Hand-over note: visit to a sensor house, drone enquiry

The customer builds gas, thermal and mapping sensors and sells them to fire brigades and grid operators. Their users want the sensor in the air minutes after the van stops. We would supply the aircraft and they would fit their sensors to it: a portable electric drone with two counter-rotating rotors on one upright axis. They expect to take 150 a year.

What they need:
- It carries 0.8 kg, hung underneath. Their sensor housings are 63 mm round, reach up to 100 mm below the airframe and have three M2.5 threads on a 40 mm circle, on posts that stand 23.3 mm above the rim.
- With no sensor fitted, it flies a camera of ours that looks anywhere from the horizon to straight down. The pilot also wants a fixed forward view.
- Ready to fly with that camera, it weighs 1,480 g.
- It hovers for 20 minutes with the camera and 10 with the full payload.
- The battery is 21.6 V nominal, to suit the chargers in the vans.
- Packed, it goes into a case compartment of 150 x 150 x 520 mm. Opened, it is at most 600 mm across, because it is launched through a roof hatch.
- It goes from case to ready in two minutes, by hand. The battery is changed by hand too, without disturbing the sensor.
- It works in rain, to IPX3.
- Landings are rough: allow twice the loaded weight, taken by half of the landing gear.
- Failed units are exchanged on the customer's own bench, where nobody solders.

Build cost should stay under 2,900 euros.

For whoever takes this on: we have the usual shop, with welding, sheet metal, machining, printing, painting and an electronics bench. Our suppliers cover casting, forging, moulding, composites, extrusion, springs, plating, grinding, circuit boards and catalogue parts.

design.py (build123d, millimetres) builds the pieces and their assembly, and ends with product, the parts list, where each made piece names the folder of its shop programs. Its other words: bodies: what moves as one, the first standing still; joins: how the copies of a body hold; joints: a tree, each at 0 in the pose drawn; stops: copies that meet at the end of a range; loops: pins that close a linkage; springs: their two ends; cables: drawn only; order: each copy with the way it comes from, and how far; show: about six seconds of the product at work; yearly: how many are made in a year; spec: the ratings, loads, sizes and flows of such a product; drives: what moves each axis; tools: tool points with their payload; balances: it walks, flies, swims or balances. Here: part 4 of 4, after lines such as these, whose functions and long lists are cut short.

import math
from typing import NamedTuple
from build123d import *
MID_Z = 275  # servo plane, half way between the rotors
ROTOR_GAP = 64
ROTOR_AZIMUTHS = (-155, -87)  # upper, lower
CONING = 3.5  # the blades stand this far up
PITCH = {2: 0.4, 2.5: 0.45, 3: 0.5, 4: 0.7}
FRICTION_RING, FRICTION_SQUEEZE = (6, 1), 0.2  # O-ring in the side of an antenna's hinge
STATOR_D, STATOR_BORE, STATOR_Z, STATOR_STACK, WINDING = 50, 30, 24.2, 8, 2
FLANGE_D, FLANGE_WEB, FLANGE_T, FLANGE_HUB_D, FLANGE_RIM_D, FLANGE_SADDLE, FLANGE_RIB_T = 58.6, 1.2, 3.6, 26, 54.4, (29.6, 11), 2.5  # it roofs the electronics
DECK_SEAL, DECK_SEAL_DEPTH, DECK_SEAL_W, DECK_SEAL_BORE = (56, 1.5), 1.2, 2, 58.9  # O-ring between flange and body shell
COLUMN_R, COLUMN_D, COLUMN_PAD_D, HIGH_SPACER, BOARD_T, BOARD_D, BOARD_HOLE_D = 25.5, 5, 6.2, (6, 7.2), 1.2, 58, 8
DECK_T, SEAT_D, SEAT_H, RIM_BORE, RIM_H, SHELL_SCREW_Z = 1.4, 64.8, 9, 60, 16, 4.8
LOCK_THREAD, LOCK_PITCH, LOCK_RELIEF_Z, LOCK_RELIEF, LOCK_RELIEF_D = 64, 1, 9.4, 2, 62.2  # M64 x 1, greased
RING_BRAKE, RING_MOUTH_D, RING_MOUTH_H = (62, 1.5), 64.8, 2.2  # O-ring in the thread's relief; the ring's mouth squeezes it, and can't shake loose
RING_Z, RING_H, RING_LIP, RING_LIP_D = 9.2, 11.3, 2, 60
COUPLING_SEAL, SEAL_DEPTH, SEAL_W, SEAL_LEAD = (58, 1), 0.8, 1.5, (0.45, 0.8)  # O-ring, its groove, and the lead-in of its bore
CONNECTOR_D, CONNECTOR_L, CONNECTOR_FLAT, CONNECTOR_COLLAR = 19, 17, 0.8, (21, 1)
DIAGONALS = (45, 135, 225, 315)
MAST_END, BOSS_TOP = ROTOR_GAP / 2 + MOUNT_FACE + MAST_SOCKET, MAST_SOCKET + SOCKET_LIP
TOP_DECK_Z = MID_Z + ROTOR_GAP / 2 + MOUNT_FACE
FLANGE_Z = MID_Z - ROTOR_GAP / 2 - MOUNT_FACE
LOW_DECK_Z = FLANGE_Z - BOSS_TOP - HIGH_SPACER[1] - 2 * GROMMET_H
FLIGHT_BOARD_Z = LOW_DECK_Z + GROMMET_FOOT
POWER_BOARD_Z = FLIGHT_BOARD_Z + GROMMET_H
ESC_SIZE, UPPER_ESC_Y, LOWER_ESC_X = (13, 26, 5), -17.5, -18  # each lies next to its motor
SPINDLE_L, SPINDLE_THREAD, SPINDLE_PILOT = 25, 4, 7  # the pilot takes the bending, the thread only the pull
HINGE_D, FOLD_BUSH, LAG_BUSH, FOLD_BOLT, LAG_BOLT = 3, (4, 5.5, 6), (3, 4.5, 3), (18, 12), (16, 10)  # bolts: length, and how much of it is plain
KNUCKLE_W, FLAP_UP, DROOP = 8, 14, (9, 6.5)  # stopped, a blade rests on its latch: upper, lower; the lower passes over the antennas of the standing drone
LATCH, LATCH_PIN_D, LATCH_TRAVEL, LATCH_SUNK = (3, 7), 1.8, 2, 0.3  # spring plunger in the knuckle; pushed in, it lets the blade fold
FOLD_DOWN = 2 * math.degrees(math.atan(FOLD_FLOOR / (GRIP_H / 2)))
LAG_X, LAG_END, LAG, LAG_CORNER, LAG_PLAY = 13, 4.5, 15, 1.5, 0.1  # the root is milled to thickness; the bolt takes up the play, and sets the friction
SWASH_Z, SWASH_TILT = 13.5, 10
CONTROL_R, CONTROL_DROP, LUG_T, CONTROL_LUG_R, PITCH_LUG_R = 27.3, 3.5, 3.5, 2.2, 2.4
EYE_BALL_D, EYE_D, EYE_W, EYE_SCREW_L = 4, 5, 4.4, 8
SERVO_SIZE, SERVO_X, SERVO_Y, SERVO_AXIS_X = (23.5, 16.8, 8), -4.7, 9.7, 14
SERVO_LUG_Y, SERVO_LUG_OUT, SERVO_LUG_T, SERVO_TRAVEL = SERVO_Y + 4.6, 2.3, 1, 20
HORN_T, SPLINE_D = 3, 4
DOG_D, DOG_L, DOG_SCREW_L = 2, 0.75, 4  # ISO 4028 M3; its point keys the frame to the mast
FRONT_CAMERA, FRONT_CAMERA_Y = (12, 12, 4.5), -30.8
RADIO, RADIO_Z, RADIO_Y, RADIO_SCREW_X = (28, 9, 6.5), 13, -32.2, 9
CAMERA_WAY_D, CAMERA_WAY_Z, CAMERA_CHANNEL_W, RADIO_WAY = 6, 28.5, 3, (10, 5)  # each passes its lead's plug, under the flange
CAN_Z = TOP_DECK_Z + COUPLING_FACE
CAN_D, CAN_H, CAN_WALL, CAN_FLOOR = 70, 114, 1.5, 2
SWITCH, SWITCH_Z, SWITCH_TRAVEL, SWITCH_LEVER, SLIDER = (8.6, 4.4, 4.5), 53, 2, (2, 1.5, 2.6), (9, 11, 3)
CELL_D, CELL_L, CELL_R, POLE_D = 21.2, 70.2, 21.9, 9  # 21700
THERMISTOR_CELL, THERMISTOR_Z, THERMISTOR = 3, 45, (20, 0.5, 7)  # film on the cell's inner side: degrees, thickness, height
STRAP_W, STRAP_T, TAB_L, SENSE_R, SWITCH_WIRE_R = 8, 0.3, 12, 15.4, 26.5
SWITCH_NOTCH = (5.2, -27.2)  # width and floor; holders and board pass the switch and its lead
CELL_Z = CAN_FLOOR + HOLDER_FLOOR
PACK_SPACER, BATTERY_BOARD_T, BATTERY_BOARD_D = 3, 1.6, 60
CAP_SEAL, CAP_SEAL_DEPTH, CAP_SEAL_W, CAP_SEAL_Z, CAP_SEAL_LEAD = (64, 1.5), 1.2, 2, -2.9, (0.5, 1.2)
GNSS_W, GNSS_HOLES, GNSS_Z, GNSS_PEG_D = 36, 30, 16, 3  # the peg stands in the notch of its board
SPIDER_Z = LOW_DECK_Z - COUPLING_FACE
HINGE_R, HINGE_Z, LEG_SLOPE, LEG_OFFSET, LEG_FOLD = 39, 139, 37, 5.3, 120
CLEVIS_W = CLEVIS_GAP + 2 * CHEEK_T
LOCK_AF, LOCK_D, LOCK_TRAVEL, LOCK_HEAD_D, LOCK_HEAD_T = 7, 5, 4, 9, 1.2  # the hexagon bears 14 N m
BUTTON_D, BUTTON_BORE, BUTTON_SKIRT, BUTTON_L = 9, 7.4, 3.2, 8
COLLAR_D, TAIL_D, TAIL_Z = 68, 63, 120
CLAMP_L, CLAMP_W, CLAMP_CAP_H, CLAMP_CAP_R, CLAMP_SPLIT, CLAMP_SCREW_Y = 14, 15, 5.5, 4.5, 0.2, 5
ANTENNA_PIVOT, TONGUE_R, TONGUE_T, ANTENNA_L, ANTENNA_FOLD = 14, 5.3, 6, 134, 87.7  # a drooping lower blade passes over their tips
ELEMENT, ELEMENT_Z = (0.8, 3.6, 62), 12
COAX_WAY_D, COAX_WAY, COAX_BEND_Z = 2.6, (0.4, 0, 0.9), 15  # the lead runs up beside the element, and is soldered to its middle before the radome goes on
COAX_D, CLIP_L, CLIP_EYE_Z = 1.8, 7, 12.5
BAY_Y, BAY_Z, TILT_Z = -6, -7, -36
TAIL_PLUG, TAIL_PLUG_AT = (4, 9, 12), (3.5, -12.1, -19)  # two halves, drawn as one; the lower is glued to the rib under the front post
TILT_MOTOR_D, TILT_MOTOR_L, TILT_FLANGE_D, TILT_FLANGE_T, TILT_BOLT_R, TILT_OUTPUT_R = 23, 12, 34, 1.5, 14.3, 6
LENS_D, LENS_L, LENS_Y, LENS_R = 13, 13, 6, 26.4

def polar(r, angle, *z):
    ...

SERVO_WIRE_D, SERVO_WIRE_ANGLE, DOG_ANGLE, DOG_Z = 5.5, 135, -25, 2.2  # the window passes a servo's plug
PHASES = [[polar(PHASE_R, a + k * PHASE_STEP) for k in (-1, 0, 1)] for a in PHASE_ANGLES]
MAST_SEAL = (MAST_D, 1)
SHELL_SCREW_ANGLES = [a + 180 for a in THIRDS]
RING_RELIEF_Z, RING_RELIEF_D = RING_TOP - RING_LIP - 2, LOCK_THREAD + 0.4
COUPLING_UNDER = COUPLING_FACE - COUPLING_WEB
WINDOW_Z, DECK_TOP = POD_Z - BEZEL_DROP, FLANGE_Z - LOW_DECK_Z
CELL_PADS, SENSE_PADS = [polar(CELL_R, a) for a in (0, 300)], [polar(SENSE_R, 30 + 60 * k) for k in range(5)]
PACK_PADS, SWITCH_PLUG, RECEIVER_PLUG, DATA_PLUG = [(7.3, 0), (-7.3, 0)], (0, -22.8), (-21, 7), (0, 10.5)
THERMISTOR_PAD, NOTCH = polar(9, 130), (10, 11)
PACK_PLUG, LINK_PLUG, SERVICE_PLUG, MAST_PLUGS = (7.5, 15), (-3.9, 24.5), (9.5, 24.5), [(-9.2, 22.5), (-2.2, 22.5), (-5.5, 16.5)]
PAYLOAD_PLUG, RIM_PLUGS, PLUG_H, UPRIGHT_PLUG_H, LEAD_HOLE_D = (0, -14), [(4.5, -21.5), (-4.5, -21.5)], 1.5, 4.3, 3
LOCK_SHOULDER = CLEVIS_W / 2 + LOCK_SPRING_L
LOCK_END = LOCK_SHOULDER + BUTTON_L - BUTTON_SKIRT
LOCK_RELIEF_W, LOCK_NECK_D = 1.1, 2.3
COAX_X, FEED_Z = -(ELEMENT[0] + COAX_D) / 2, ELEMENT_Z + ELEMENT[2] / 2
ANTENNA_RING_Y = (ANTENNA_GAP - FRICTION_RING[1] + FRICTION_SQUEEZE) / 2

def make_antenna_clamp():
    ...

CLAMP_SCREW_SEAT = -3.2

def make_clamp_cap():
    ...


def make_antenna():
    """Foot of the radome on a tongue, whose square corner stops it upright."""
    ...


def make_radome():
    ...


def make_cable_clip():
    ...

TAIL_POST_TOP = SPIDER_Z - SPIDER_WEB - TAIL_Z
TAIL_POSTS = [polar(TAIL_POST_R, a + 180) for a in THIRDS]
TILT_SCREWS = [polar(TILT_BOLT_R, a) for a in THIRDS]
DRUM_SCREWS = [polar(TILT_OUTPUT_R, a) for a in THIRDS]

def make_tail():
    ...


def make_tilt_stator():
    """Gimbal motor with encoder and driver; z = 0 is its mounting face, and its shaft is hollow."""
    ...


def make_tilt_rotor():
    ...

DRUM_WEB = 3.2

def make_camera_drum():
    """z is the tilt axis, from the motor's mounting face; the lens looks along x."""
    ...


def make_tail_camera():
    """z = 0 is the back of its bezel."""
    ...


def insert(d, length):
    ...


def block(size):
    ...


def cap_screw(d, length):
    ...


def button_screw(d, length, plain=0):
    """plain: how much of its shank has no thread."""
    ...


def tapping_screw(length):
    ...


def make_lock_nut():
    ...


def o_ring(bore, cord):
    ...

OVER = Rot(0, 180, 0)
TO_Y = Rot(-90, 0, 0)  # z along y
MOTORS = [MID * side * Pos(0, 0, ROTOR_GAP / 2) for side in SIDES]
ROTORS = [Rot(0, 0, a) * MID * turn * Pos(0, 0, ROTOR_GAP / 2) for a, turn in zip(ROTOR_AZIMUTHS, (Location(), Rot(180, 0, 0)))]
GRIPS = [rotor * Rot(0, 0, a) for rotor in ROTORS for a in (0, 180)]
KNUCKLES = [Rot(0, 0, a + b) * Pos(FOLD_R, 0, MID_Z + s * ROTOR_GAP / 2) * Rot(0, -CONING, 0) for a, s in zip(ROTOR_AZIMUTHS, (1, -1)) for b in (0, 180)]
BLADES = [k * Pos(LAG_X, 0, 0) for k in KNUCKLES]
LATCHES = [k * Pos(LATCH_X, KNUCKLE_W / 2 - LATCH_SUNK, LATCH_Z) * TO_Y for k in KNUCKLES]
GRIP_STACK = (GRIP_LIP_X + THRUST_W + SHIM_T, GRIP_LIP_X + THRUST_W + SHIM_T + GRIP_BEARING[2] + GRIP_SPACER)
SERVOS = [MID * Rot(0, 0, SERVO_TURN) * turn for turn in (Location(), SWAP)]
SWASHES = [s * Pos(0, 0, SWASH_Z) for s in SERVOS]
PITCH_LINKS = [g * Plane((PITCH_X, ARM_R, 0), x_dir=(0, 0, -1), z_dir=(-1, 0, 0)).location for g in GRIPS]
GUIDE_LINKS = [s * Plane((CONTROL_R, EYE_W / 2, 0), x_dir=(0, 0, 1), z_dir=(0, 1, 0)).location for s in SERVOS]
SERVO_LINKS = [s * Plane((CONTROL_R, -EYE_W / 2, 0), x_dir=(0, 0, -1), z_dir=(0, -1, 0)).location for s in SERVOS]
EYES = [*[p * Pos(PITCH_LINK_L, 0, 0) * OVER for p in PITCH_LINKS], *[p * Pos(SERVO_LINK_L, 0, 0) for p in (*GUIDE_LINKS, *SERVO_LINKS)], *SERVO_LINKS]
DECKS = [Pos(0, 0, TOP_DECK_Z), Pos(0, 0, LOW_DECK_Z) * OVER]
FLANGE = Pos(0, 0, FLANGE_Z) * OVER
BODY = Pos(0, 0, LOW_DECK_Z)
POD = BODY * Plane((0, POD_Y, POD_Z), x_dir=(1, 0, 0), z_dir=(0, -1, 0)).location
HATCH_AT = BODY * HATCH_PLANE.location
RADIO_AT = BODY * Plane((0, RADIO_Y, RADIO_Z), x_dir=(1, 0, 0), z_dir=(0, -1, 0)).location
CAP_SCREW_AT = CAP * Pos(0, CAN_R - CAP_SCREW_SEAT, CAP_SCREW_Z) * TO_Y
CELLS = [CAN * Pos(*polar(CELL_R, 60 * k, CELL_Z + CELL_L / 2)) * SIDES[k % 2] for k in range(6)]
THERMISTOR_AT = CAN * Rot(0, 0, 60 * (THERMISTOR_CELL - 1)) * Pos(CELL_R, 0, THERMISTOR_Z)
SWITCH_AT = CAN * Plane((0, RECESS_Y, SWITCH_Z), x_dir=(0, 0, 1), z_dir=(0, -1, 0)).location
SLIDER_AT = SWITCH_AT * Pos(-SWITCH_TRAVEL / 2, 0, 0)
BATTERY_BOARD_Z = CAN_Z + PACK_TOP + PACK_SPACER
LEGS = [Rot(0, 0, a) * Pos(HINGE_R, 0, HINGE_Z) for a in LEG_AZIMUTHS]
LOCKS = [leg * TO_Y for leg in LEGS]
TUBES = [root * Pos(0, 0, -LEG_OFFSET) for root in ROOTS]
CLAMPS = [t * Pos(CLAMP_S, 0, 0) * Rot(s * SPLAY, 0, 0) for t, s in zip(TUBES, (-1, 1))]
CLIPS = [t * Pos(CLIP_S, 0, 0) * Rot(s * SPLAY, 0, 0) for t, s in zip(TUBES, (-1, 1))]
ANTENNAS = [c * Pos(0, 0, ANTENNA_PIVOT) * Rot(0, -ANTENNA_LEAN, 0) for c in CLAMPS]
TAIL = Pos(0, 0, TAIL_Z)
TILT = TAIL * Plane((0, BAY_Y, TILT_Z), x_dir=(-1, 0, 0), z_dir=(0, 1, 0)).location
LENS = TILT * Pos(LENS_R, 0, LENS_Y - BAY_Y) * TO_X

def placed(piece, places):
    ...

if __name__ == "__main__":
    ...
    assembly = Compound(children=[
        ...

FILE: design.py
        *placed(make_cable_clip(), CLIPS),  # Cable clip
        *placed(make_antenna_clamp(), CLAMPS),  # Antenna clamp
        *placed(make_clamp_cap(), CLAMPS),  # Clamp cap
        *placed(tapping_screw(9.5), [p * Pos(0, s * CLAMP_SCREW_Y, CLAMP_SCREW_SEAT) * OVER for p in CLAMPS for s in (1, -1)]),  # Clamp screw
        *placed(make_antenna(), ANTENNAS),  # Antenna
        *placed(make_radome(), ANTENNAS),  # Radome
        *placed(block(ELEMENT), [p * Pos(0, 0, ELEMENT_Z) for p in ANTENNAS]),  # Antenna element
        *placed(o_ring(*FRICTION_RING), [p * Pos(0, s * ANTENNA_RING_Y, 0) * TO_Y for p in ANTENNAS for s in (1, -1)]),  # Antenna ring
        *placed(button_screw(3, 20), [p * Pos(0, -CLAMP_W / 2, ANTENNA_PIVOT) * TO_Y * OVER for p in CLAMPS]),  # Antenna bolt
        *placed(make_lock_nut(), [p * Pos(0, CLAMP_W / 2, ANTENNA_PIVOT) * TO_Y for p in CLAMPS]),  # Antenna nut
        TAIL * make_tail(),  # Tail-1
        TAIL * Pos(*TAIL_PLUG_AT) * block(TAIL_PLUG),  # Tail plug-1
        *placed(insert(2.5, 4), [TAIL * Pos(*p, TAIL_POST_TOP) for p in TAIL_POSTS]),  # Tail insert
        *placed(cap_screw(2.5, 8), [Pos(*p, SPIDER_Z) for p in TAIL_POSTS]),  # Tail screw
        TILT * make_tilt_stator(),  # Tilt stator-1
        TILT * make_tilt_rotor(),  # Tilt rotor-1
        *placed(tapping_screw(6.5), [TILT * Pos(*p, TILT_FLANGE_T) for p in TILT_SCREWS]),  # Tilt screw
        TILT * make_camera_drum(),  # Camera drum-1
        *placed(cap_screw(2, 6), [TILT * Pos(*p, TILT_MOTOR_L + DRUM_WEB) for p in DRUM_SCREWS]),  # Drum screw
        LENS * make_tail_camera(),  # Tail camera-1
    ])


# ================================================================ product
GREY, BLACK = "#c4c5c5 paint", "#161616 plastic"
DARK_METAL, GREY_METAL, LIGHT_METAL = "#1c1c1e anodised aluminium", "#5a5b5d anodised aluminium", "#cfd0d2 anodised aluminium"
AL7075, AL6061, SPRING_WIRE = "aluminium 7075-T6", "aluminium 6061-T6", "stainless spring steel 301"
PIN_STEEL = "alloy steel 42CrMo4"  # bar and tube as sold, quenched and tempered
ROTOR_NAMES = ("upper", "lower")
X, Y, Z = (1, 0, 0), (0, 1, 0), (0, 0, 1)
BACK_X, BACK_Y, BACK_Z = (-1, 0, 0), (0, -1, 0), (0, 0, -1)


def made(material, finish, *names, **more):
    return {n: {"folder": n.lower().replace(" ", "_"), "material": material, "finish": finish, **more} for n in names}


def bought(what, material, finish, **grams):
    return {n.replace("_", " "): {"bought": what, "material": material, "finish": finish, "grams": g} for n, g in grams.items()}


def standard(what, *names):
    return {n: {"bought": what} for n in names}


def thread(male, d, pitch, start, end):
    return {"male": male, "d": d, "pitch": pitch, "from": list(start), "to": list(end)}


def at(place, point=(0, 0, 0)):
    return [round(v, 3) for v in (place * Pos(*point)).position]


def way(place, direction):
    return [round(v, 5) for v in (place * Pos(*direction)).position - place.position]


def each(name, owner, count=1):
    """The copies of a piece that belong to the n-th of several like units."""
    return [f"{name}-{(owner - 1) * count + k + 1}" for k in range(count)]


def joint(name, kind, on, place, axis, **more):
    return {"name": name, "type": kind, "on": on, "moves": name, "at": at(place), "axis": way(place, axis), **more}


def put(names, place=Location(), direction=Z, travel=30, **more):
    return {"put": [names] if isinstance(names, str) else names, "from": way(place, direction), "travel": travel, **more}


def first(*names):
    return {"put": list(names)}


def group(name, *steps):
    return {"group": name, "steps": list(steps)}


pieces = {
    **made(PIN_STEEL, "nickel", "Mast"),
    **made(AL7075, DARK_METAL, "Mast flange", "Motor mount", "Bell", "Bearing spacer", "Hub", "Grip", "Knuckle", "Swash ball", "Fixed ring", "Turning ring",
           "Pitch link", "Guide link", "Servo link", "Servo frame"),
    **made(AL7075, "aluminium", "Upper mast cap", "Lower mast cap"),
    **made(AL7075, "aluminium", "Bulkhead", "Lower bulkhead", threads=[thread(True, LOCK_THREAD, LOCK_PITCH, (0, 0, LOCK_RELIEF_Z + LOCK_RELIEF), (0, 0, RIM_H - LOCK_PITCH))]),
    **made(AL6061, LIGHT_METAL, "Lock ring", threads=[thread(False, LOCK_THREAD, LOCK_PITCH, (0, 0, RING_Z + RING_MOUTH_H), (0, 0, RING_RELIEF_Z))]),
    **made(AL7075, "aluminium", "Coupling"),
    **made(AL7075, GREY_METAL, "Spider", "Leg root"),
    **made(PIN_STEEL, "nickel", "Lock pin", threads=[thread(True, 3, PITCH[3], (0, 0, LOCK_SHOULDER + LOCK_RELIEF_W), (0, 0, LOCK_END))]),
    **made(AL6061, GREY_METAL, "Lock button", threads=[thread(False, 3, PITCH[3], (0, 0, BUTTON_SKIRT), (0, 0, BUTTON_L))]),
    **made(SPRING_WIRE, "stainless steel", "Lock spring"),
    **made("brass C360", "brass", "Link bush"),
    **made("stainless steel 303", "stainless steel", "Fold sleeve"),
    **made("foam", "black rubber", "Hatch gasket"),  # closed-cell EPDM, self-adhesive
    **made("phosphor bronze", "bronze", "Ball seat"),
    **made("PA6-GF30", "#8e8f91 plastic", "Upper blade", "Lower blade"),
    **made("ASA", GREY, "Cap", "Canister", "Upper housing", "Upper bowl", "Lower bowl", "Body shell", "Hatch", "Pod lid", "Collar", "Tail"),
    **made("ASA", "#c4c5c5 plastic", "Foot", "Antenna clamp", "Clamp cap", "Cable clip"),
    **made("ASA", BLACK, "Antenna", "Radome", "Camera drum", "Slider", "Cell holder"),
    **made("copper", "copper", "Cell strap", "Cell tab"),
    **made("FR4", "green", "Flight board", "Power board", "Battery board"),
    **bought("frameless brushless outrunner motor 5008, 24 slots, 300 rpm/V, 24 V 400 W", "copper and electrical steel", "copper", Stator=58),
    **bought("frameless brushless outrunner motor 5008, 24 slots, 300 rpm/V, 24 V 400 W", "steel", "blackened steel", Magnet_ring=30),
    **bought("sealed ball bearing 6704 2RS, 20 x 27 x 4", "stainless steel", "stainless steel", Motor_bearing_outer=3.9, Motor_bearing_inner=2),
    **bought("sealed ball bearing 6705 2RS, 25 x 32 x 4", "stainless steel", "stainless steel", Swash_bearing_outer=4.6, Swash_bearing_inner=2.5),
    **bought("ball bearing MR84 ZZ, 4 x 8 x 3", "stainless steel", "stainless steel", Grip_bearing_outer=0.4, Grip_bearing_inner=0.2),
    **bought("thrust ball bearing F4-8G, 4 x 8 x 3.5", "stainless steel", "stainless steel", Thrust_bearing_seat=0.45, Thrust_bearing_washer=0.25),
    # an eye's two spacer cones are drawn as part of its ball
    **bought("spherical plain bearing 2 x 5, ball 4 x 3, with two spacer cones", "stainless steel", "stainless steel", Eye_race=0.13, Eye_ball=0.23),
    **bought("wave washer 20 x 22", "spring steel", "blackened steel", Preload_washer=0.2),
    **bought("shaft snap ring SW 20, groove 19.2 x 1.3", "stainless spring steel", "stainless steel", Bell_circlip=1),
    **bought("shaft circlip DIN 471 17 x 1, groove 16.2 x 1.1", "stainless spring steel", "stainless steel", Mast_circlip=0.8),
    **bought("shim ring 4 x 5.5 x 0.5", "stainless steel", "stainless steel", Grip_shim=0.04),
    **bought("spacer sleeve 4 x 5.5 x 6", "stainless steel", "stainless steel", Grip_spacer=0.5),
    **bought("aluminium spacer 3.2 x 5 x 18", "aluminium", "aluminium", Low_spacer=0.56),
    **bought("aluminium spacer 3.2 x 6, cut to 7.2", "aluminium", "aluminium", High_spacer=0.39),
    **bought("damping grommet 5 x 8 x 9, groove 6.5 x 1.2, 30 Shore A", "silicone", "blue rubber", Board_grommet=0.3),
    **bought("nylon spacer 2.4 x 4.5 x 3", "PA6", "white plastic", Battery_spacer=0.04),
    **bought("slit silicone cable bush 2.4 x 5.7 x 2.5", "silicone", "grey rubber", Wire_bush=0.06),
    **bought("silicone wire seal 3 x 4.4 x 3, flanged", "silicone", "grey rubber", Phase_bush=0.04),
    **bought("flat rubber ring 26 x 33 x 1, 70 Shore A", "rubber EPDM", "black rubber", Slinger=0.4),
    **bought("nylon sealing washer 2.2 x 4.6 x 0.5", "PA6", "white plastic", Cap_washer=0.01),
    **bought("smooth spring plunger 3 x 7, pin 1.8, stroke 2, 1 to 3 N", "stainless steel", "stainless steel", Latch=0.25, Latch_pin=0.07),
    **bought("button head screw M2 x 8, 12.9", "steel", "blackened steel", Eye_screw=0.22),
    **bought("silicone blanking plug 5 x 6", "silicone", "grey rubber", Access_plug=0.14),
    **bought("PTFE-lined wrapped bush 4 x 5.5 x 6", "steel, bronze and PTFE", "zinc steel", Fold_bush=0.5),
    **bought("PTFE-lined wrapped bush 3 x 4.5 x 3", "steel, bronze and PTFE", "zinc steel", Lag_bush=0.2),
    **bought("shanked button head screw M3 x 18, plain for 12, 12.9", "steel", "blackened steel", Fold_bolt=1.1),
    **bought("shanked button head screw M3 x 16, plain for 10, 12.9", "steel", "blackened steel", Blade_bolt=1),
    **bought("self-adhesive fish paper ring 11.5 x 20.2 x 0.3", "fish paper", "#3f6b55 plastic", Cell_insulator=0.08),
    **bought("film thermistor NTC 10k, with leads", "polyimide", "#b06a20 plastic", Thermistor=0.1),
    **bought("self-adhesive vent membrane 8 x 0.3, IP67", "acrylic copolymer", "grey plastic", Vent_membrane=0.02),
    **bought("sealed micro servo 23.5 x 8 x 16.8, IP67, metal gears, 7.4 V, 0.5 N m", "aluminium", "#8c1c1c paint", Servo=8.2, Servo_horn=1),
    **bought("brushless speed controller 6S 25.2 V 35 A", "FR4", BLACK, Speed_controller=5),
    **bought("lithium-ion cell 21700, tabless, 3.6 V 5000 mAh, 60 A, 8 mOhm", "steel", "#2f6fb0 plastic", Cell=69),
    **bought("satellite receiver with compass, 5 V 0.3 W", "FR4 and ceramic", "#c9b79a plastic", Satellite_receiver=14),
    **bought("radio link module 2.4 GHz, two antenna sockets, 5 V 2 W", "aluminium", BLACK, Radio=6),
    **bought("printed dipole antenna element 2.4 GHz", "FR4", "green", Antenna_element=0.4),
    **bought("board camera 12 x 12, 5 V 0.5 W", "FR4", "#55585c plastic", Front_camera=1.5),
    **bought("bullet camera 13 mm, 5 V 0.8 W", "aluminium", BLACK, Tail_camera=5),
    **bought("six-pole lead connector, pitch 1.25, plug and socket, 9 x 4 x 12 together", "PA6 and brass", "white plastic", Tail_plug=0.6),
    **bought("gimbal motor 1806 with encoder and driver, hollow shaft, 7.4 V 3 W", "aluminium", BLACK, Tilt_stator=10, Tilt_rotor=7),
    **bought("cover glass 23 x 14 x 1", "glass", "clear", Window=0.8),
    **bought("sealed slide switch SPDT, 8.6 x 4.4, 2 mm travel, 30 V 0.1 A, with lead and JST SH plug", "zinc steel", BLACK, Power_switch=0.4, Switch_lever=0.04),
    # two 3.5 mm contacts at 7.2, as in an XT60, between two rows of three signal pins; the contacts are left out
    **bought("keyed hybrid connector socket, flanged and potted, 2 x 60 A and 6 signal contacts", "PA6 and brass", "#d8b020 plastic", Module_socket=4.5),
    **bought("keyed hybrid connector plug, 2 x 60 A and 6 signal contacts", "PA6 and brass", "#d8b020 plastic", Module_plug=4.5),
    **bought("carbon fibre tube 5 x 3, cut to 185.5", "carbon fibre", "#262626 plastic", Leg_tube=3.6),
    **bought("shoulder screw 4 x 25, M3 x 4, 12.9, with locking patch", "steel", "blackened steel", Spindle=3.4),
    **standard("ORING {}x{}".format(*COUPLING_SEAL), "Coupling seal"), **standard("ORING {}x{}".format(*CAP_SEAL), "Cap seal"),
    **standard("ORING {}x{}".format(*RING_BRAKE), "Ring brake"), **standard("ORING {}x{}".format(*FRICTION_RING), "Antenna ring"),
    **standard("ORING {}x{}".format(*DECK_SEAL), "Deck seal"), **standard("ORING {}x{}".format(*MAST_SEAL), "Mast seal"),
    **standard("ISO2338 3x12", "Key dowel"), **standard("ISO4762 M2.5x16", "Pinch bolt", "Motor screw"),
    **bought("dog point set screw ISO 4028 M3 x 4", "steel", "blackened steel", Frame_set_screw=0.15),
    **standard("ISO4762 M2x5", "Servo screw"), **standard("ISO4762 M2x6", "Drum screw"),
    **standard("ISO4762 M2x10", "Arm screw"), **standard("ISO4762 M2x12", "Horn screw"), **standard("ISO4762 M2x16", "Bowl screw"),
    **standard("ISO4762 M2.5x6", "Spider screw"), **standard("ISO4762 M2.5x8", "Tail screw"),
    **standard("ISO4762 M2.5x14", "Hub screw"), **standard("ISO4762 M3x35", "Column screw"), **standard("ISO10642 M2x5", "Shell screw"),
    **standard("ISO10642 M2x6", "Socket screw"),
    **standard("ISO7380 M3x20", "Antenna bolt"), **standard("ISO10511 M3", "Fold nut", "Blade nut", "Antenna nut"),
    **standard("INSERT M2.5x4", "Tail insert"),
    **standard("TAPPING 2.2x6.5", "Pod screw", "Radio screw", "Receiver screw", "Tilt screw", "Hatch screw", "Cap screw"),
    **standard("TAPPING 2.2x9.5", "Pack screw", "Battery board screw", "Clamp screw"),
}
pieces["Bell circlip"]["flexible"] = pieces["Mast circlip"]["flexible"] = True
pieces["Spindle"]["threads"] = [thread(True, 3, PITCH[3], (0, 0, -SPINDLE_L), (0, 0, -SPINDLE_L - SPINDLE_THREAD))]
for name, (length, plain) in (("Fold bolt", FOLD_BOLT), ("Blade bolt", LAG_BOLT)):
    pieces[name]["threads"] = [thread(True, 3, PITCH[3], (0, 0, -plain), (0, 0, -length))]
pieces["Eye screw"]["threads"] = [thread(True, 2, PITCH[2], (0, 0, 0), (0, 0, -EYE_SCREW_L))]
pieces["Frame set screw"]["threads"] = [thread(True, 3, PITCH[3], (0, 0, 0), (0, 0, DOG_L - DOG_SCREW_L))]
pieces["Servo horn"]["threads"] = [thread(False, 2, PITCH[2], (CONTROL_R, EYE_W, 0), (CONTROL_R, EYE_W + HORN_T, 0))]
pieces["Tilt rotor"]["threads"] = [thread(False, 2, PITCH[2], (*p, TILT_MOTOR_L), (*p, TILT_MOTOR_L - 3.4)) for p in DRUM_SCREWS]

bodies = {"frame": [], "camera": ["Tilt rotor-1", "Camera drum-1", "Tail camera-1", *each("Drum screw", 1, 3)], "slider": ["Switch lever-1", "Slider-1"]}
joints, loops, joins, stops, springs, drives = [], [], [], [], [], []
# Screws in metal, and the lock buttons, go in with medium threadlocker; these bonds aren't listed
# The pinch bolts take 1 N m each, so that a clamp holds 10 N m and 1,200 N by friction, before the notches are called on.
# Each rotor gives half of 31 N at 3,600 rpm and 0.45 N m. A servo's 20 degrees tilt both swashplates by 9.5 and feather the blades by 12.5;
# the controller keeps the two servos together within a circle of 20 degrees.

for k, side in enumerate(ROTOR_NAMES, 1):
    rotor, swash, turning, horn = f"{side} rotor", f"{side} swashplate", f"{side} turning ring", f"servo {k}"
    ring_eyes = (4 + k, 9 - k)
    bodies[rotor] = [c for n, count in (("Bell", 1), ("Magnet ring", 1), ("Motor bearing inner", 2), ("Preload washer", 1), ("Bell circlip", 1), ("Hub", 1), ("Hub screw", 4),
                                        ("Spindle", 2), ("Thrust bearing washer", 2), ("Grip bearing inner", 4), ("Grip shim", 4), ("Grip spacer", 2)) for c in each(n, k, count)]
    bodies[swash] = [f"Fixed ring-{k}", *each("Ball seat", k, 2), f"Swash bearing inner-{k}", *[f"{n}-{e}" for n in ("Eye ball", "Eye screw") for e in ring_eyes]]
    bodies[turning] = [f"Turning ring-{k}", f"Swash bearing outer-{k}", *each("Eye ball", k, 2), *each("Eye screw", k, 2)]
    bodies[horn] = [f"Servo horn-{k}", f"Link bush-{4 + k}", f"Eye ball-{8 + k}", f"Horn screw-{k}"]
    bodies[f"guide link {k}"] = [f"Guide link-{k}", f"Eye race-{4 + k}"]
    bodies[f"servo link {k}"] = [f"Servo link-{k}", f"Eye race-{6 + k}", f"Eye race-{8 + k}"]
    joints += [joint(rotor, "hinge", "frame", Pos(0, 0, MOTORS[k - 1].position.Z), Z),
               joint(horn, "hinge", "frame", SERVOS[k - 1] * Pos(SERVO_AXIS_X, SERVO_Y, 0), Y, range=[-SERVO_TRAVEL, SERVO_TRAVEL]),
               joint(swash, "ball", "frame", SWASHES[k - 1], Z, range=[-SWASH_TILT - 1, SWASH_TILT + 1]),
               joint(turning, "hinge", swash, Pos(0, 0, SWASHES[k - 1].position.Z), Z),
               joint(f"guide link {k}", "hinge", horn, GUIDE_LINKS[k - 1], Z),
               joint(f"servo link {k}", "ball", horn, SERVO_LINKS[k - 1], Z)]
    loops += [{"between": [f"guide link {k}", swash], "type": "ball", "at": at(EYES[3 + k]), "axis": way(EYES[3 + k], Z)},
              {"between": [f"servo link {k}", f"{ROTOR_NAMES[2 - k]} swashplate"], "type": "ball", "at": at(EYES[5 + k]), "axis": way(EYES[5 + k], Z)}]
    drives += [{"joint": rotor, "by": [f"Stator-{k}", f"Magnet ring-{k}"], "rated": 0.5, "peak": 0.85, "speed": 27000, "brake": False},
               {"joint": horn, "by": [f"Servo-{k}", f"Servo horn-{k}"], "rated": 0.17, "peak": 0.5, "speed": 660, "brake": False}]
    joins += [[f"Stator-{k}", f"Motor mount-{k}", "glue"], [f"Magnet ring-{k}", f"Bell-{k}", "glue"], [f"Key dowel-{k}", f"Coupling-{k}", "press"],
              [f"Mast circlip-{k}", "Mast-1", "clamp"], *[[c, f"Hub-{k}", "glue"] for c in each("Spindle", k, 2)],
              *[[c, f"Motor mount-{k}", "press"] for c in each("Motor bearing outer", k, 2)],
              *[[c, f"Bell-{k}", "glue"] for c in each("Motor bearing inner", k, 2)],
              *[[c, f"Fixed ring-{k}", "glue"] for c in (*each("Ball seat", k, 2), f"Swash bearing inner-{k}")], [f"Swash bearing outer-{k}", f"Turning ring-{k}", "glue"],
              [f"Eye race-{4 + k}", f"Guide link-{k}", "glue"], *[[f"Eye race-{e + k}", f"Servo link-{k}", "glue"] for e in (6, 8)]]

bodies["lower rotor"].append("Slinger-1")

# A blade flaps freely between its stop and its latch. To fold it, the latch is pushed in; spread again, it snaps out by itself.
BLADE_COPIES = ["Upper blade-1", "Upper blade-2", "Lower blade-1", "Lower blade-2"]
for i, blade_copy in enumerate(BLADE_COPIES, 1):
    side = ROTOR_NAMES[(i - 1) // 2]
    bodies[f"feather {i}"] = [f"Grip-{i}", f"Thrust bearing seat-{i}", *each("Grip bearing outer", i, 2), f"Fold sleeve-{i}", f"Fold bolt-{i}", f"Fold nut-{i}",
                              f"Link bush-{i}", f"Arm screw-{i}"]
    bodies[f"fold {i}"] = [f"Knuckle-{i}", f"Fold bush-{i}", f"Latch-{i}", f"Blade bolt-{i}", f"Blade nut-{i}"]
    bodies[f"latch {i}"] = [f"Latch pin-{i}"]
    bodies[f"lag {i}"] = [blade_copy, f"Lag bush-{i}"]
    bodies[f"pitch link {i}"] = [f"Pitch link-{i}", f"Eye race-{i}"]
    fold = [CONING - FLAP_UP, round(CONING + FOLD_DOWN, 1)]
    joints += [joint(f"feather {i}", "hinge", f"{side} rotor", GRIPS[i - 1] * Pos(GRIP_STACK[0], 0, 0), X),
               joint(f"pitch link {i}", "hinge", f"feather {i}", PITCH_LINKS[i - 1], Z),
               joint(f"fold {i}", "hinge", f"feather {i}", KNUCKLES[i - 1], Y, range=fold, after={f"latch {i}": LATCH_TRAVEL}, holds_by=[f"Latch pin-{i}", f"Grip-{i}"]),
               joint(f"latch {i}", "slide", f"fold {i}", LATCHES[i - 1], BACK_Z, range=[0, LATCH_TRAVEL], holds_by=[f"Latch pin-{i}", f"Latch-{i}"]),
               joint(f"lag {i}", "hinge", f"fold {i}", BLADES[i - 1], Z, range=[-LAG, LAG], holds_by=[f"Knuckle-{i}", blade_copy])]
    loops.append({"between": [f"pitch link {i}", f"{side} turning ring"], "type": "ball", "at": at(EYES[i - 1]), "axis": way(EYES[i - 1], Z)})
    stops += [{"joint": f"fold {i}", "at": end, "between": [f"Knuckle-{i}", f"Grip-{i}"]} for end in fold]
    stops += [{"joint": f"lag {i}", "at": end, "between": [blade_copy, f"Knuckle-{i}"]} for end in (-LAG, LAG)]
    stops += [{"joint": f"latch {i}", "at": end, "between": [f"Latch pin-{i}", f"Latch-{i}"]} for end in (0, LATCH_TRAVEL)]
    joins += [[f"Fold bush-{i}", f"Knuckle-{i}", "press"], [f"Latch-{i}", f"Knuckle-{i}", "glue"], [f"Lag bush-{i}", blade_copy, "press"], [f"Eye race-{i}", f"Pitch link-{i}", "glue"],
              *[[c, f"Grip-{i}", "glue"] for c in each("Grip bearing outer", i, 2)]]

# The legs fold up last: blades down, antennas flat, the rotors turned clear of the legs, the button pushed.
STOWED = {"upper rotor": -90 - ROTOR_AZIMUTHS[0], "lower rotor": -ROTOR_AZIMUTHS[1],
          **{f"{name} {i}": value for name, value in (("latch", LATCH_TRAVEL), ("fold", 85)) for i in range(1, 5)}}
for i, (leg, lock) in enumerate(zip(LEGS, LOCKS), 1):
    bodies[f"leg {i}"] = [f"Leg root-{i}", f"Leg tube-{i}", f"Foot-{i}"]
    bodies[f"button {i}"] = [f"Lock pin-{i}", f"Lock button-{i}"]
    after = {**STOWED, f"button {i}": LOCK_TRAVEL, **({f"antenna {i}": ANTENNA_FOLD} if i <= len(CLAMPS) else {})}
    joints += [joint(f"button {i}", "slide", "frame", lock, BACK_Z, range=[0, LOCK_TRAVEL]),
               joint(f"leg {i}", "hinge", "frame", leg, BACK_Y, range=[0, LEG_FOLD], after=after, lifted=True, holds_by=[f"Lock pin-{i}", f"Leg root-{i}"])]
    stops += [{"joint": f"leg {i}", "at": end, "between": [f"Leg root-{i}", "Spider-1"]} for end in (0, LEG_FOLD)]
    stops += [{"joint": f"button {i}", "at": end, "between": [f"{n}-{i}", "Spider-1"]} for end, n in ((0, "Lock pin"), (LOCK_TRAVEL, "Lock button"))]
    springs.append({"copy": f"Lock spring-{i}", "from": ["frame", at(lock, (0, 0, CLEVIS_W / 2))], "to": [f"button {i}", at(lock, (0, 0, LOCK_SHOULDER))]})
    joins += [[f"Leg tube-{i}", f"{n}-{i}", "glue"] for n in ("Leg root", "Foot")]

for i, antenna_at in enumerate(ANTENNAS, 1):
    bodies[f"leg {i}"] += [*[f"{n}-{i}" for n in ("Cable clip", "Antenna clamp", "Clamp cap", "Antenna bolt", "Antenna nut")], *each("Clamp screw", i, 2)]
    bodies[f"antenna {i}"] = [f"Antenna-{i}", f"Radome-{i}", f"Antenna element-{i}", *each("Antenna ring", i, 2)]
    # folded, an antenna reaches past its foot, so the drone is lifted for it
    joints.append(joint(f"antenna {i}", "hinge", f"leg {i}", antenna_at, Y, range=[0, ANTENNA_FOLD], lifted=True, holds_by=[f"Antenna ring-{2 * i}", f"Antenna clamp-{i}"]))
    stops += [{"joint": f"antenna {i}", "at": end, "between": [f"{n}-{i}" for n in pair]} for end, pair in ((0, ("Antenna", "Antenna clamp")), (ANTENNA_FOLD, ("Radome", "Foot")))]
    joins += [[f"Cable clip-{i}", f"Leg tube-{i}", "glue"], [f"Antenna clamp-{i}", f"Leg tube-{i}", "clamp"], *[[f"{n}-{i}", f"Antenna-{i}", "glue"] for n in ("Antenna element", "Radome")]]

joints += [joint("camera", "hinge", "frame", TILT, BACK_Z, range=[-20, 90]),
           joint("slider", "slide", "frame", SLIDER_AT, X, range=[0, SWITCH_TRAVEL], holds_by=["Switch lever-1", "Power switch-1"])]
drives.append({"joint": "camera", "by": ["Tilt stator-1", "Tilt rotor-1"], "rated": 0.015, "peak": 0.03, "speed": 300, "brake": False})
joins += [["Speed controller-1", "Bulkhead-1", "glue"], ["Speed controller-2", "Power board-1", "solder"], ["Wire bush-1", "Servo frame-1", "press"],
          *[[c, "Mast-1", "clamp"] for c in ("Bulkhead-1", "Upper mast cap-1", "Mast flange-1", "Lower mast cap-1")],
          *[[c, seat, "press"] for c in each("Access plug", 1, 2) for seat in ("Upper housing-1", "Bulkhead-1")],
          ["Module plug-2", "Coupling-2", "glue"], ["Hatch gasket-1", "Body shell-1", "glue"],
          *[[c, deck, "press"] for k, deck in enumerate(("Bulkhead-1", "Mast flange-1"), 1) for c in each("Phase bush", k, 3)],
          ["Pod lid-1", "Body shell-1", "glue"], ["Radio-1", "Body shell-1", "glue"],  # bedded in sealant, over the ways of their leads
          *[[f"Cell insulator-{k}", f"Cell-{k}", "glue"] for k in range(1, 7)], ["Thermistor-1", f"Cell-{THERMISTOR_CELL}", "glue"], ["Vent membrane-1", "Canister-1", "glue"],
          ["Canister-1", "Coupling-1", "glue"],  # bedded in adhesive sealant, so that no water passes the O-ring by
          ["Window-1", "Pod lid-1", "glue"], ["Front camera-1", "Body shell-1", "glue"], ["Tail camera-1", "Camera drum-1", "glue"], ["Tail plug-1", "Tail-1", "glue"],
          ["Power switch-1", "Canister-1", "glue"], ["Slider-1", "Switch lever-1", "glue"], ["Cap-1", "Canister-1", "snap"],
          *[[c, holder, "glue"] for c in each("Cell", 1, 6) for holder in each("Cell holder", 1, 2)],
          *[[f"Cell strap-{k}", f"Cell-{k + n}", "weld"] for k in range(1, 6) for n in (0, 1)], ["Cell tab-1", "Cell-1", "weld"], ["Cell tab-2", "Cell-6", "weld"],
          # the inserts are set hot, and hold by their knurls
          *[[c, "Tail-1", "press"] for c in each("Tail insert", 1, 3)]]


# ---------------------------------------------------------------- order of assembly
def eye(n):
    return [f"Eye race-{n}", f"Eye ball-{n}"]


def bearing(name, n):
    return [f"{name} outer-{n}", f"{name} inner-{n}"]


def swash_steps(k):
    p = SWASHES[k - 1]
    return [group(f"swashplate {k}", first(f"Fixed ring-{k}"), put(f"Ball seat-{2 * k - 1}", p), put(f"Swash ball-{k}", p), put(f"Ball seat-{2 * k}", p),
                  put(bearing("Swash bearing", k), p), put(f"Turning ring-{k}", p)),
            put(f"@swashplate {k}", p, Z, 90), put(f"Mast circlip-{k}", p, Z, 70)]


def servo_link_steps(k):
    guide, plain, out = GUIDE_LINKS[k - 1], SERVO_LINKS[k - 1], SERVOS[k - 1]
    return [group(f"guide link {k}", first(f"Guide link-{k}"), put(eye(4 + k), guide, Z, 10), put(f"Link bush-{4 + k}", guide, Z, 10)),
            put(f"@guide link {k}", out, X, 15), put(f"Eye screw-{4 + k}", guide, Z, 12),
            group(f"servo link {k}", first(f"Servo link-{k}"), put(eye(6 + k), plain, Z, 10), put(eye(8 + k), plain, Z, 10)),
            put(f"@servo link {k}", plain, Z, 12), put([f"Eye screw-{6 + k}", f"Horn screw-{k}"], plain, Z, 14)]


def pitch_link_steps(i):
    p = PITCH_LINKS[i - 1]
    return [group(f"pitch link {i}", first(f"Pitch link-{i}"), put(eye(i), p, Z, 10), put(f"Link bush-{i}", p, Z, 10)),
            put(f"@pitch link {i}", GRIPS[i - 1], Z, 20), put(f"Eye screw-{i}", p, BACK_Z, 12)]


def motor_steps(k):
    p = MOTORS[k - 1]
    return [first(f"Motor mount-{k}"), put(bearing("Motor bearing", 2 * k - 1), p), put(f"Bearing spacer-{k}", p), put(bearing("Motor bearing", 2 * k), p), put(f"Stator-{k}", p, BACK_Z),
            group(f"bell {k}", first(f"Bell-{k}"), put(f"Magnet ring-{k}", p)), put(f"@bell {k}", p, BACK_Z), put(f"Preload washer-{k}", p), put(f"Bell circlip-{k}", p)]


def grip_steps(i):
    p, hinge = GRIPS[i - 1], KNUCKLES[i - 1]
    stack = [[f"Thrust bearing seat-{i}", f"Thrust bearing washer-{i}"], f"Grip shim-{2 * i - 1}", bearing("Grip bearing", 2 * i - 1), f"Grip spacer-{i}",
             bearing("Grip bearing", 2 * i), f"Grip shim-{2 * i}"]
    return [group(f"grip {i}", first(f"Grip-{i}"), *[put(n, p, X, 40) for n in stack]), put(f"@grip {i}", p, X, 30), put(f"Spindle-{i}", p, X, 50),
            group(f"knuckle {i}", first(f"Knuckle-{i}"), put(f"Fold bush-{i}", hinge, Y, 10), put(f"Fold sleeve-{i}", hinge, Y, 10), put([f"Latch-{i}", f"Latch pin-{i}"], hinge, Y, 10)),
            put(f"@knuckle {i}", p, X, 20), put(f"Fold bolt-{i}", hinge, Y, 20), put(f"Fold nut-{i}", hinge, BACK_Y, 8)]


def head_steps(k):
    """The shell's screws, then the head."""
    p = ROTORS[k - 1]
    return [*[put(c, DECKS[k - 1], polar(1, a, 0), 10) for c, a in zip(each("Shell screw", k, 3), SHELL_SCREW_ANGLES)],
            group(f"head {k}", first(f"Hub-{k}"), *grip_steps(2 * k - 1), *grip_steps(2 * k)), put(f"@head {k}", p, BACK_Z, 20), put(each("Hub screw", k, 4), p, BACK_Z, 20)]


def socket_steps(k):
    p = DECKS[k - 1]
    return [put(f"Module socket-{k}", p), put(each("Socket screw", k, 2), p), put(f"Ring brake-{k}", p, Z, 10)]


def grommet_steps(k):
    return [put(c, direction=polar(1, a, 0), travel=10) for c, a in zip(each("Board grommet", k, 4), DIAGONALS)]


def cell_steps(k):
    film = [put("Thermistor-1", THERMISTOR_AT, BACK_X, 5)] if k == THERMISTOR_CELL else []
    return [group(f"cell {k}", first(f"Cell-{k}"), put(f"Cell insulator-{k}", CELLS[k - 1], Z, 5), *film), put(f"@cell {k}", travel=CELL_L + 10)]


def lock_group(k, *more):
    p = DECKS[k - 1]
    return group(f"lock {k}", first(f"Coupling-{k}"), put(f"Key dowel-{k}", p, BACK_Z), put(f"Coupling seal-{k}", p, BACK_Z, 10), put(f"Lock ring-{k}", p), *more)


def leg_steps(i):
    rod, lock = TUBES[i - 1], LOCKS[i - 1]
    steps = [first(f"Leg root-{i}"), put(f"Leg tube-{i}", rod, X)]
    if i <= len(CLAMPS):
        p = CLAMPS[i - 1]
        steps += [put(f"Cable clip-{i}", rod, X, 170), put(f"Antenna clamp-{i}", p), put(f"Clamp cap-{i}", p, BACK_Z), put(each("Clamp screw", i, 2), p, BACK_Z, 15),
                  group(f"antenna {i}", first(f"Antenna-{i}"), put(f"Antenna element-{i}", ANTENNAS[i - 1]), put(f"Radome-{i}", ANTENNAS[i - 1], Z, 60),
                        put(f"Antenna ring-{2 * i - 1}", p, Y, 5), put(f"Antenna ring-{2 * i}", p, BACK_Y, 5)),
                  put(f"@antenna {i}", p), put(f"Antenna bolt-{i}", p, BACK_Y), put(f"Antenna nut-{i}", p, Y, 10)]
    return [group(f"leg {i}", *steps, put(f"Foot-{i}", rod, X)), put(f"@leg {i}", LEGS[i - 1], X), put(f"Lock pin-{i}", lock, BACK_Z),
            put(f"Lock spring-{i}", lock, Z, 15), put(f"Lock button-{i}", lock, Z, 15)]


def blade_steps(i):
    p = BLADES[i - 1]
    return [group(f"blade {i}", first(BLADE_COPIES[i - 1]), put(f"Lag bush-{i}", p, Z, 8)),
            put(f"@blade {i}", p, X, 20), put(f"Blade bolt-{i}", p, BACK_Z, 18), put(f"Blade nut-{i}", p, Z, 8)]


# The harness has its plugs before it goes in, and each passes the mast's bore: the servos' go in at the window before the bowls, the upper unit's at the top.
# At the foot they come out sideways, where the lower cap isn't yet, and are pushed home through the hatch; the XT30's mouth is 17 behind it, on a slack loop.
# The leads of camera and radio are plugged into the flight board before the shell goes on, and drawn out through their ways; the payload's is plugged in from below.
# Service needs no iron: with the plugs pulled and the pinch bolts out, the lower unit slides off, and the upper one lifts off with its leads. Bowls and swashplates
# follow, and a servo's plug comes back out of the window once the slit bush is pulled.
# The pack is wired to its plug on the bench and goes in as one; the switch's lead comes up through its notches and plugs into the board. Three screws free it again.
order = [
    first("Mast-1"), put("Servo frame-1", travel=100), put("Frame set screw-1", SERVOS[0], polar(1, DOG_ANGLE, 0)),
    put("Wire bush-1", SERVOS[0], polar(1, SERVO_WIRE_ANGLE, 0), 5),
    *[put([f"Servo-{k}", f"Servo horn-{k}"], travel=90) for k in (1, 2)], put(each("Servo screw", 1, 4), travel=10),
    *swash_steps(1), *swash_steps(2), *servo_link_steps(1), *servo_link_steps(2), *[s for i in range(1, 5) for s in pitch_link_steps(i)],
    put("Upper bowl-1", travel=100), put(each("Bowl screw", 1, 3)), put("Lower bowl-1", direction=BACK_Z, travel=90), put(each("Bowl screw", 2, 3), direction=BACK_Z),
    group("upper unit", *motor_steps(1), put("Bulkhead-1"), put(each("Motor screw", 1, 4)), put(each("Phase bush", 1, 3)), put("Speed controller-1"),
          put("Upper housing-1", direction=BACK_Z, travel=60), *head_steps(1)),
    put("@upper unit", travel=70), put("Upper mast cap-1"), put(each("Pinch bolt", 1, 2), direction=Y, travel=45), put(each("Access plug", 1, 2), direction=Y, travel=8), *socket_steps(1),
    group("lower unit", *motor_steps(2),
          group("flange", first("Mast flange-1"), put("Mast seal-1", travel=10), put("Deck seal-1", travel=10), put(each("Phase bush", 2, 3), FLANGE)), put("@flange", FLANGE),
          put(each("Motor screw", 2, 4), FLANGE), put(each("High spacer", 1, 4), FLANGE), put(each("Low spacer", 1, 4), FLANGE),
          group("power board", first("Power board-1"), put("Speed controller-2"), *grommet_steps(2)), put("@power board", FLANGE),
          group("flight board", first("Flight board-1"), *grommet_steps(1)), put("@flight board", FLANGE),
          put("Lower bulkhead-1", FLANGE), put(each("Column screw", 1, 4), FLANGE, Z, 60), *socket_steps(2), put("Body shell-1", travel=90), put("Slinger-1", travel=10), *head_steps(2)),
    put("@lower unit", direction=BACK_Z, travel=70), put("Lower mast cap-1", direction=Y, travel=40), put(each("Pinch bolt", 2, 2), direction=Y, travel=45),
    put("Hatch gasket-1", HATCH_AT), put("Hatch-1", HATCH_AT), put(each("Hatch screw", 1, 2), HATCH_AT),
    *[put(f"Arm screw-{i}", PITCH_LINKS[i - 1], Z, 14) for i in range(1, 5)],
    put("Front camera-1", POD), group("pod lid", first("Pod lid-1"), put("Window-1", POD)), put("@pod lid", POD), put(each("Pod screw", 1, 4), POD),
    put("Radio-1", POD), put(each("Radio screw", 1, 2), POD),
    # the tail goes on last: its plug is pushed home while it hangs below the collar
    group("undercarriage", first("Spider-1"), *[s for i in range(1, 5) for s in leg_steps(i)],
          lock_group(2, put("Module plug-2", DECKS[1])), put("@lock 2"), put(each("Spider screw", 1, 3)), put("Collar-1", direction=BACK_Z),
          group("tail", first("Tail-1"), put("Tail plug-1"), put(each("Tail insert", 1, 3)), put(["Tilt stator-1", "Tilt rotor-1"], TILT, Z, 50), put(each("Tilt screw", 1, 3), TILT, Z, 50),
                group("camera", first("Camera drum-1"), put("Tail camera-1", LENS)), put("@camera", TILT, Z, 50), put(each("Drum screw", 1, 3), TILT)),
          put("@tail", direction=BACK_Z, travel=50), put(each("Tail screw", 1, 3))),
    put("@undercarriage", direction=BACK_Z),
    group("battery", first("Canister-1"), put("Vent membrane-1", direction=Y, travel=5), lock_group(1), put("@lock 1", direction=BACK_Z),
          put(["Power switch-1", "Switch lever-1"], SWITCH_AT), put("Slider-1", SWITCH_AT),
          group("pack", first("Cell holder-1"), put([f"Cell strap-{k}" for k in (1, 3, 5)]), *[s for k in range(1, 7) for s in cell_steps(k)],
                put([*[f"Cell strap-{k}" for k in (2, 4)], *each("Cell tab", 1, 2)]), put("Cell holder-2"), put("Module plug-1", direction=BACK_Z),
                put(each("Battery spacer", 1, 3)), put("Battery board-1"), put(each("Battery board screw", 1, 3))),
          put("@pack", travel=CAN_H + 10), put(each("Pack screw", 1, 3), direction=BACK_Z),
          group("cap", first("Cap-1"), put("Satellite receiver-1", direction=BACK_Z, travel=40), put(each("Receiver screw", 1, 4), direction=BACK_Z), put("Cap seal-1", direction=BACK_Z, travel=15)),
          put("@cap"), put("Cap washer-1", CAP_SCREW_AT, Z, 5), put("Cap screw-1", CAP_SCREW_AT, Z, 10)),
    put("@battery"),
    *[s for i in range(1, 5) for s in blade_steps(i)],
]

# ---------------------------------------------------------------- wiring
# Pack rail, 21.6 V, 9 A in hover and 45 A at peak (both rotors at 0.85 N m and 4,500 rpm): six 60 A cells, then on the battery board two 30 A fuses, two shunts
#   and two pairs of MOSFETs side by side, and by leads of 2.5 mm2 the 60 A module plug. The power switch, behind a 0.5 A fuse, feeds only the gate driver, and so cuts all drives.
#   The socket feeds the upper 35 A speed controller and, by leads of 2 mm2 down the mast, an XT30 plug (25 A at peak) and a shunt, the power board with the lower one.
#   Each drives its motor by three phases of 1.3 mm2.
# 7.4 V, 3 A (3.7 A at the peak of the ripple, in a coil good for 6), from a converter on the power board: both servos and the tilt motor, each with its own driver and encoder.
# 5 V, 2 A, from a second converter: radio, both cameras, satellite receiver, and the flight board's 3.3 V for its processor, gyro and barometer.
# A 15-way JST SH lead joins the two boards. The servos' leads and the mast's data lead, with the upper throttle wire, plug into the power board.
# The protector watches and balances each cell, and reads the shunts and a thermistor on a cell; its data and the receiver's go down the mast in one lead.
#   While the rotors draw current it opens only on a short (110 A): a low or hot cell is reported, and the flight board lands.
#   A P-channel MOSFET in the charge gate's line lets that gate follow a charger below ground, so that the cut-off stays off.
RED_WIRE, BLACK_WIRE, GREY_WIRE, BLUE_WIRE = "red rubber", "black rubber", "grey rubber", "blue rubber"
PACK_D, POWER_D, DATA_D, LEAD_D, SENSE_D = 3.6, 3, 2, 1.2, 0.8
LANE_R, POWER_LANES, SIGNAL_LANE, DATA_LANE, SERVO_LANES = 3.6, (0, 180), 270, 90, [(3, 4.4), (4.2, 3.4)]  # in the mast: azimuths at its top, and places
MAST_FOOT = MID_Z - MAST_END
PLUG_TOP, PAYLOAD_PLUG_Z = TOP_DECK_Z + COUPLING_UNDER + CONNECTOR_L, LOW_DECK_Z - COUPLING_UNDER - CONNECTOR_L
CELL_TOP, WINDING_Z = CAN_Z + CELL_Z + CELL_L + STRAP_T, ROTOR_GAP / 2 + STATOR_Z + STATOR_STACK + WINDING
POWER_TOP, FLIGHT_PLUG_Z, BATTERY_TOP = POWER_BOARD_Z + BOARD_T, FLIGHT_BOARD_Z + BOARD_T + PLUG_H, BATTERY_BOARD_Z + BATTERY_BOARD_T


def via(point, direction, place=Location(), body="frame"):
    return [body, at(place, point), way(place, tuple(Vector(direction).normalized()))]


def cable(d, finish, *through):
    return {"d": d, "finish": finish, "through": list(through)}


def falling(xy, *heights):
    return [via((*xy, z), BACK_Z) for z in heights]


def down_mast(lane):
    """The four leads from the upper unit are laid up with half a twist."""
    return [step for turn, z in ((0, MID_Z + MAST_END), (90, MID_Z + MAST_END / 2), (180, MID_Z + 10), (180, MAST_FOOT + 2)) for step in falling(polar(LANE_R, lane + turn), z)]


def into_mast_plug(plug):
    """Under the mast's cap, and down into a socket behind the hatch."""
    x, y = MAST_PLUGS[plug]
    return [via((-4 - plug, 6, POWER_TOP + 4), (-1, 1, 0)), via((x, y - 4, POWER_TOP + 11), (0, 1, 0.5)), via((x, y, POWER_TOP + UPRIGHT_PLUG_H), BACK_Z)]


cables = [cable(SENSE_D, GREY_WIRE, *falling(p, BATTERY_BOARD_Z, CELL_TOP if k % 2 else CAN_Z + CELL_Z)) for k, p in enumerate(SENSE_PADS)]
cables.append(cable(LEAD_D, GREY_WIRE, *falling(THERMISTOR_PAD, BATTERY_BOARD_Z, CAN_Z + CELL_L - 5), via((-CELL_D / 2 - LEAD_D / 2, 0, THERMISTOR[2]), BACK_Z, THERMISTOR_AT)))
for k, colour in enumerate((RED_WIRE, BLACK_WIRE)):
    (x, y), side = PACK_PADS[k], 1 - 2 * k
    pole_x, pole_z, switch_x = PACK_PLUG[0] - 2.5 * side, POWER_TOP + 2.6, side / 2
    cables += [cable(PACK_D, colour, *falling(CELL_PADS[k], BATTERY_BOARD_Z, CELL_TOP)),
               cable(PACK_D, colour, *falling((x, y), BATTERY_BOARD_Z, CAN_Z + CELL_L - 2), *falling((x / 2, y), PLUG_TOP + 10, PLUG_TOP)),
               cable(POWER_D, colour, *falling(polar(LANE_R, POWER_LANES[k]), TOP_DECK_Z + RIM_H), *down_mast(POWER_LANES[k]),
                     via((2 - 3 * side, 7, pole_z + 4.4), (0.3, 1, 0)), via((pole_x, 22, pole_z + 12), Y), via((pole_x, 29, pole_z + 6), BACK_Z),
                     via((pole_x, PACK_PLUG[1] + 7, pole_z), BACK_Y), via((pole_x, PACK_PLUG[1], pole_z), BACK_Y)),
               cable(POWER_D, colour, via((2.2 * side, -5, RIM_H), (0, -1, -1), DECKS[0]), via((2 * side - 4, -11.5, BOSS_TOP + 1), (-0.4, -1, -0.3), DECKS[0]),
                     via((2 * side - 8, UPPER_ESC_Y, DECK_T + ESC_SIZE[2]), (0, -0.3, -1), DECKS[0])),
               cable(SENSE_D, colour, via((switch_x, -SWITCH_WIRE_R, CAN_Z + SWITCH_Z + 2 * k), Z),
                     *[via((switch_x, SWITCH_NOTCH[1] - 1.5, z), Z) for z in (CAN_Z + SWITCH_Z + 12, BATTERY_TOP + 20)], via((switch_x, SWITCH_PLUG[1] - 2, BATTERY_TOP + 26), Y),
                     *falling((switch_x, SWITCH_PLUG[1]), BATTERY_TOP + UPRIGHT_PLUG_H))]
for k, (upper, lower) in enumerate(zip(*PHASES)):
    y = (k - 1) * (POWER_D + 0.3)
    cables += [cable(POWER_D, BLUE_WIRE, via((*upper, MID_Z + WINDING_Z - TOP_DECK_Z), Z, DECKS[0]), via((*upper, DECK_T + 3), Z, DECKS[0]),
                     via((17, UPPER_ESC_Y + 1 + y, BOSS_TOP + 2.2), (-1, -0.4, 0), DECKS[0]), via((8, UPPER_ESC_Y + y, DECK_T + ESC_SIZE[2]), BACK_Z, DECKS[0])),
               cable(POWER_D, BLUE_WIRE, *falling((-lower[0], lower[1]), MID_Z - WINDING_Z, FLANGE_Z - FLANGE_T - 1), *falling((LOWER_ESC_X - 4, lower[1]), POWER_TOP + ESC_SIZE[2]))]
for k, (lane, p) in enumerate(zip(SERVO_LANES, SERVOS)):
    cables.append(cable(LEAD_D, GREY_WIRE, via((SERVO_X, 22, 0), BACK_X, p), via((-11.5, 19, 0), (-1, -1.5, 0), p), via((-10.3, 11.1, 0), (1, -1, 0), p),
                        via((-4.4, 5.2, 0), (1, -1, 0), p), *falling(lane, MID_Z - 4, MAST_FOOT), *into_mast_plug(k)))
cables += [
    cable(LEAD_D, GREY_WIRE, via((2, UPPER_ESC_Y, DECK_T + ESC_SIZE[2]), Z, DECKS[0]), via((1, -9, BOSS_TOP + 1.2), Y, DECKS[0]), *down_mast(SIGNAL_LANE), *into_mast_plug(2)),
    cable(DATA_D, GREY_WIRE, *falling((0, 0), CAN_Z + CAN_H + GNSS_Z - 4), via((8, 14, BATTERY_TOP + 30), (0, 1, -1)), via((-10, 20, BATTERY_TOP + 20), (-1, -0.3, -0.4)),
          *falling(RECEIVER_PLUG, BATTERY_TOP + UPRIGHT_PLUG_H)),
    cable(DATA_D, GREY_WIRE, via((*DATA_PLUG, BATTERY_TOP + UPRIGHT_PLUG_H), Z), via((0, 4.1, BATTERY_TOP + 12), BACK_Y), *falling((0, -2.3), BATTERY_TOP + UPRIGHT_PLUG_H, PLUG_TOP)),
    cable(DATA_D, GREY_WIRE, *falling(polar(LANE_R, DATA_LANE), TOP_DECK_Z + RIM_H), *down_mast(DATA_LANE), *into_mast_plug(2)),
    cable(SENSE_D, GREY_WIRE, via((*LINK_PLUG, FLIGHT_PLUG_Z), Y), via((LINK_PLUG[0], LINK_PLUG[1] + 4.5, (FLIGHT_PLUG_Z + POWER_BOARD_Z - PLUG_H) / 2), Z),
          via((*LINK_PLUG, POWER_BOARD_Z - PLUG_H), BACK_Y)),
    cable(1.6, GREY_WIRE, *falling(PAYLOAD_PLUG, FLIGHT_BOARD_Z - UPRIGHT_PLUG_H), via((0, -4, LOW_DECK_Z - 7), Y), via((0, 10, LOW_DECK_Z - 3), Y), via((0, 15, LOW_DECK_Z - 7), BACK_Z),
          via((0, 7, LOW_DECK_Z - 11), BACK_Y), *falling((0, 2), LOW_DECK_Z - RIM_H)),
    cable(LEAD_D, GREY_WIRE, via((0, FRONT_CAMERA_Y - 1, WINDOW_Z - FRONT_CAMERA[1] / 2), BACK_Z, BODY), via((0, -29, CAMERA_WAY_Z - 0.5), (0, 1, -0.5), BODY),
          *falling((2, -26), LOW_DECK_Z + CAMERA_WAY_Z - 6), *falling((3.5, -26.5), POWER_BOARD_Z), via((*RIM_PLUGS[0], FLIGHT_PLUG_Z), Y)),
    cable(LEAD_D, GREY_WIRE, via((-1, RADIO_Y, RADIO_Z - 1), Y, BODY), via((*RIM_PLUGS[1], FLIGHT_PLUG_Z), (-0.2, 1, -0.2))),
    # down to the tail's plug, on a slack loop that lets the tail down by 30 to reach it
    *[cable(LEAD_D, colour, *falling((x, 0), PAYLOAD_PLUG_Z),
            *[via((lane, y, z), along, TAIL) for y, z, along in ((10, 5, Y), (15, 0.5, BACK_Z), (10, -4, BACK_Y), (-6, -3.2, BACK_Y))],
            via((4, pole, TAIL_PLUG_AT[2] + TAIL_PLUG[2]), BACK_Z, TAIL))
      for x, lane, pole, colour in ((-2, 2.4, -15, BLACK_WIRE), (1.3, 4, -13, RED_WIRE), (2.7, 5.6, -11, GREY_WIRE))],
    *[cable(LEAD_D, colour, via((4, pole, TAIL_PLUG_AT[2]), BACK_Z, TAIL), via((4.5 + s, -19, -29), BACK_Z, TAIL),
            *[via((3.3, BAY_Y - y, TILT_Z - s), Y, TAIL) for y in (6, 0)]) for s, pole, colour in ((-0.7, -13, RED_WIRE), (0.7, -11, GREY_WIRE))],
    cable(LEAD_D, BLACK_WIRE, via((4, -15, TAIL_PLUG_AT[2]), BACK_Z, TAIL), via((2, -19, -29), BACK_Z, TAIL), via((0, 0, -6), Z, TILT),
          via((0, 0, TILT_MOTOR_L + 1), Z, TILT, "camera"), via((4.2, 0, TILT_MOTOR_L + 5), X, TILT, "camera"), via((LENS_R - LENS_L + 1, 0, TILT_MOTOR_L + 5), X, TILT, "camera")),
]
COAX_LOOPS = [[((31, -33, 178), (1, 0.4, -0.7)), ((37, -27, 163), (0, 0, -1)), ((35, -31, 146), (0, -0.3, -1)), ((39.5, -38, 132), (0.6, -0.6, -0.9))],
              [((-35, -33, 188), (-1, 0.3, 0.2)), ((-48, -28, 176), (-0.2, 0, -1)), ((-47, -38, 143), (0.1, -0.4, -1))]]

for i, (side, loop) in enumerate(zip((1, -1), COAX_LOOPS), 1):
    clip, leg = CLIPS[i - 1], f"leg {i}"
    cables.append(cable(COAX_D, BLACK_WIRE, via((side * (RADIO[0] / 2 + 2.5), 0, RADIO[2] / 2), (side, 0, 0), RADIO_AT), *[via(*p) for p in loop],
                        via((-20, 0, 7.5), X, clip, leg), via((0, 0, CLIP_EYE_Z), (1, 0, 0.15), clip, leg), via((25, 0, 20), X, clip, leg), via((50, 0, 14), (1, 0, -0.3), clip, leg),
                        via((-17, 0, 9), X, CLAMPS[i - 1], leg),
                        *[via((COAX_X - t * COAX_WAY[0], 0, COAX_BEND_Z - t * COAX_WAY[2]), COAX_WAY, ANTENNAS[i - 1], f"antenna {i}") for t in (12, 2)],
                        *[via((COAX_X, 0, z), Z, ANTENNAS[i - 1], f"antenna {i}") for z in (COAX_BEND_Z + 2, FEED_Z)]))


def flight(turns, pitch, roll, tilt):
    return {"move": {"upper rotor": 360 * turns, "lower rotor": -360 * turns, "servo 1": pitch, "servo 2": roll, "camera": tilt}, "seconds": 1.2, "steady": True}


product = {
    "name": "Portable coaxial-rotor drone",
    "yearly": 150,
    "pieces": pieces, "bodies": bodies, "joins": joins, "joints": joints, "loops": loops, "stops": stops, "springs": springs, "drives": drives,
    "tools": [{"on": "Spider-1", "at": [0, 0, TAIL_Z], "payload_kg": 0.8}],  # a payload hangs on the three screws of the tail, in its place
    "balances": True,
    "cables": cables,
    "order": order,
    "show": [flight(2, 20, 0, 30), flight(4, 14, 14, 70), flight(6, -14, 14, 40), flight(8, 0, -20, -15), flight(10, 0, 0, 0)],
    "spec": {"grams": 1400 + 80, "volts": 21.6, "ip": 3},
}
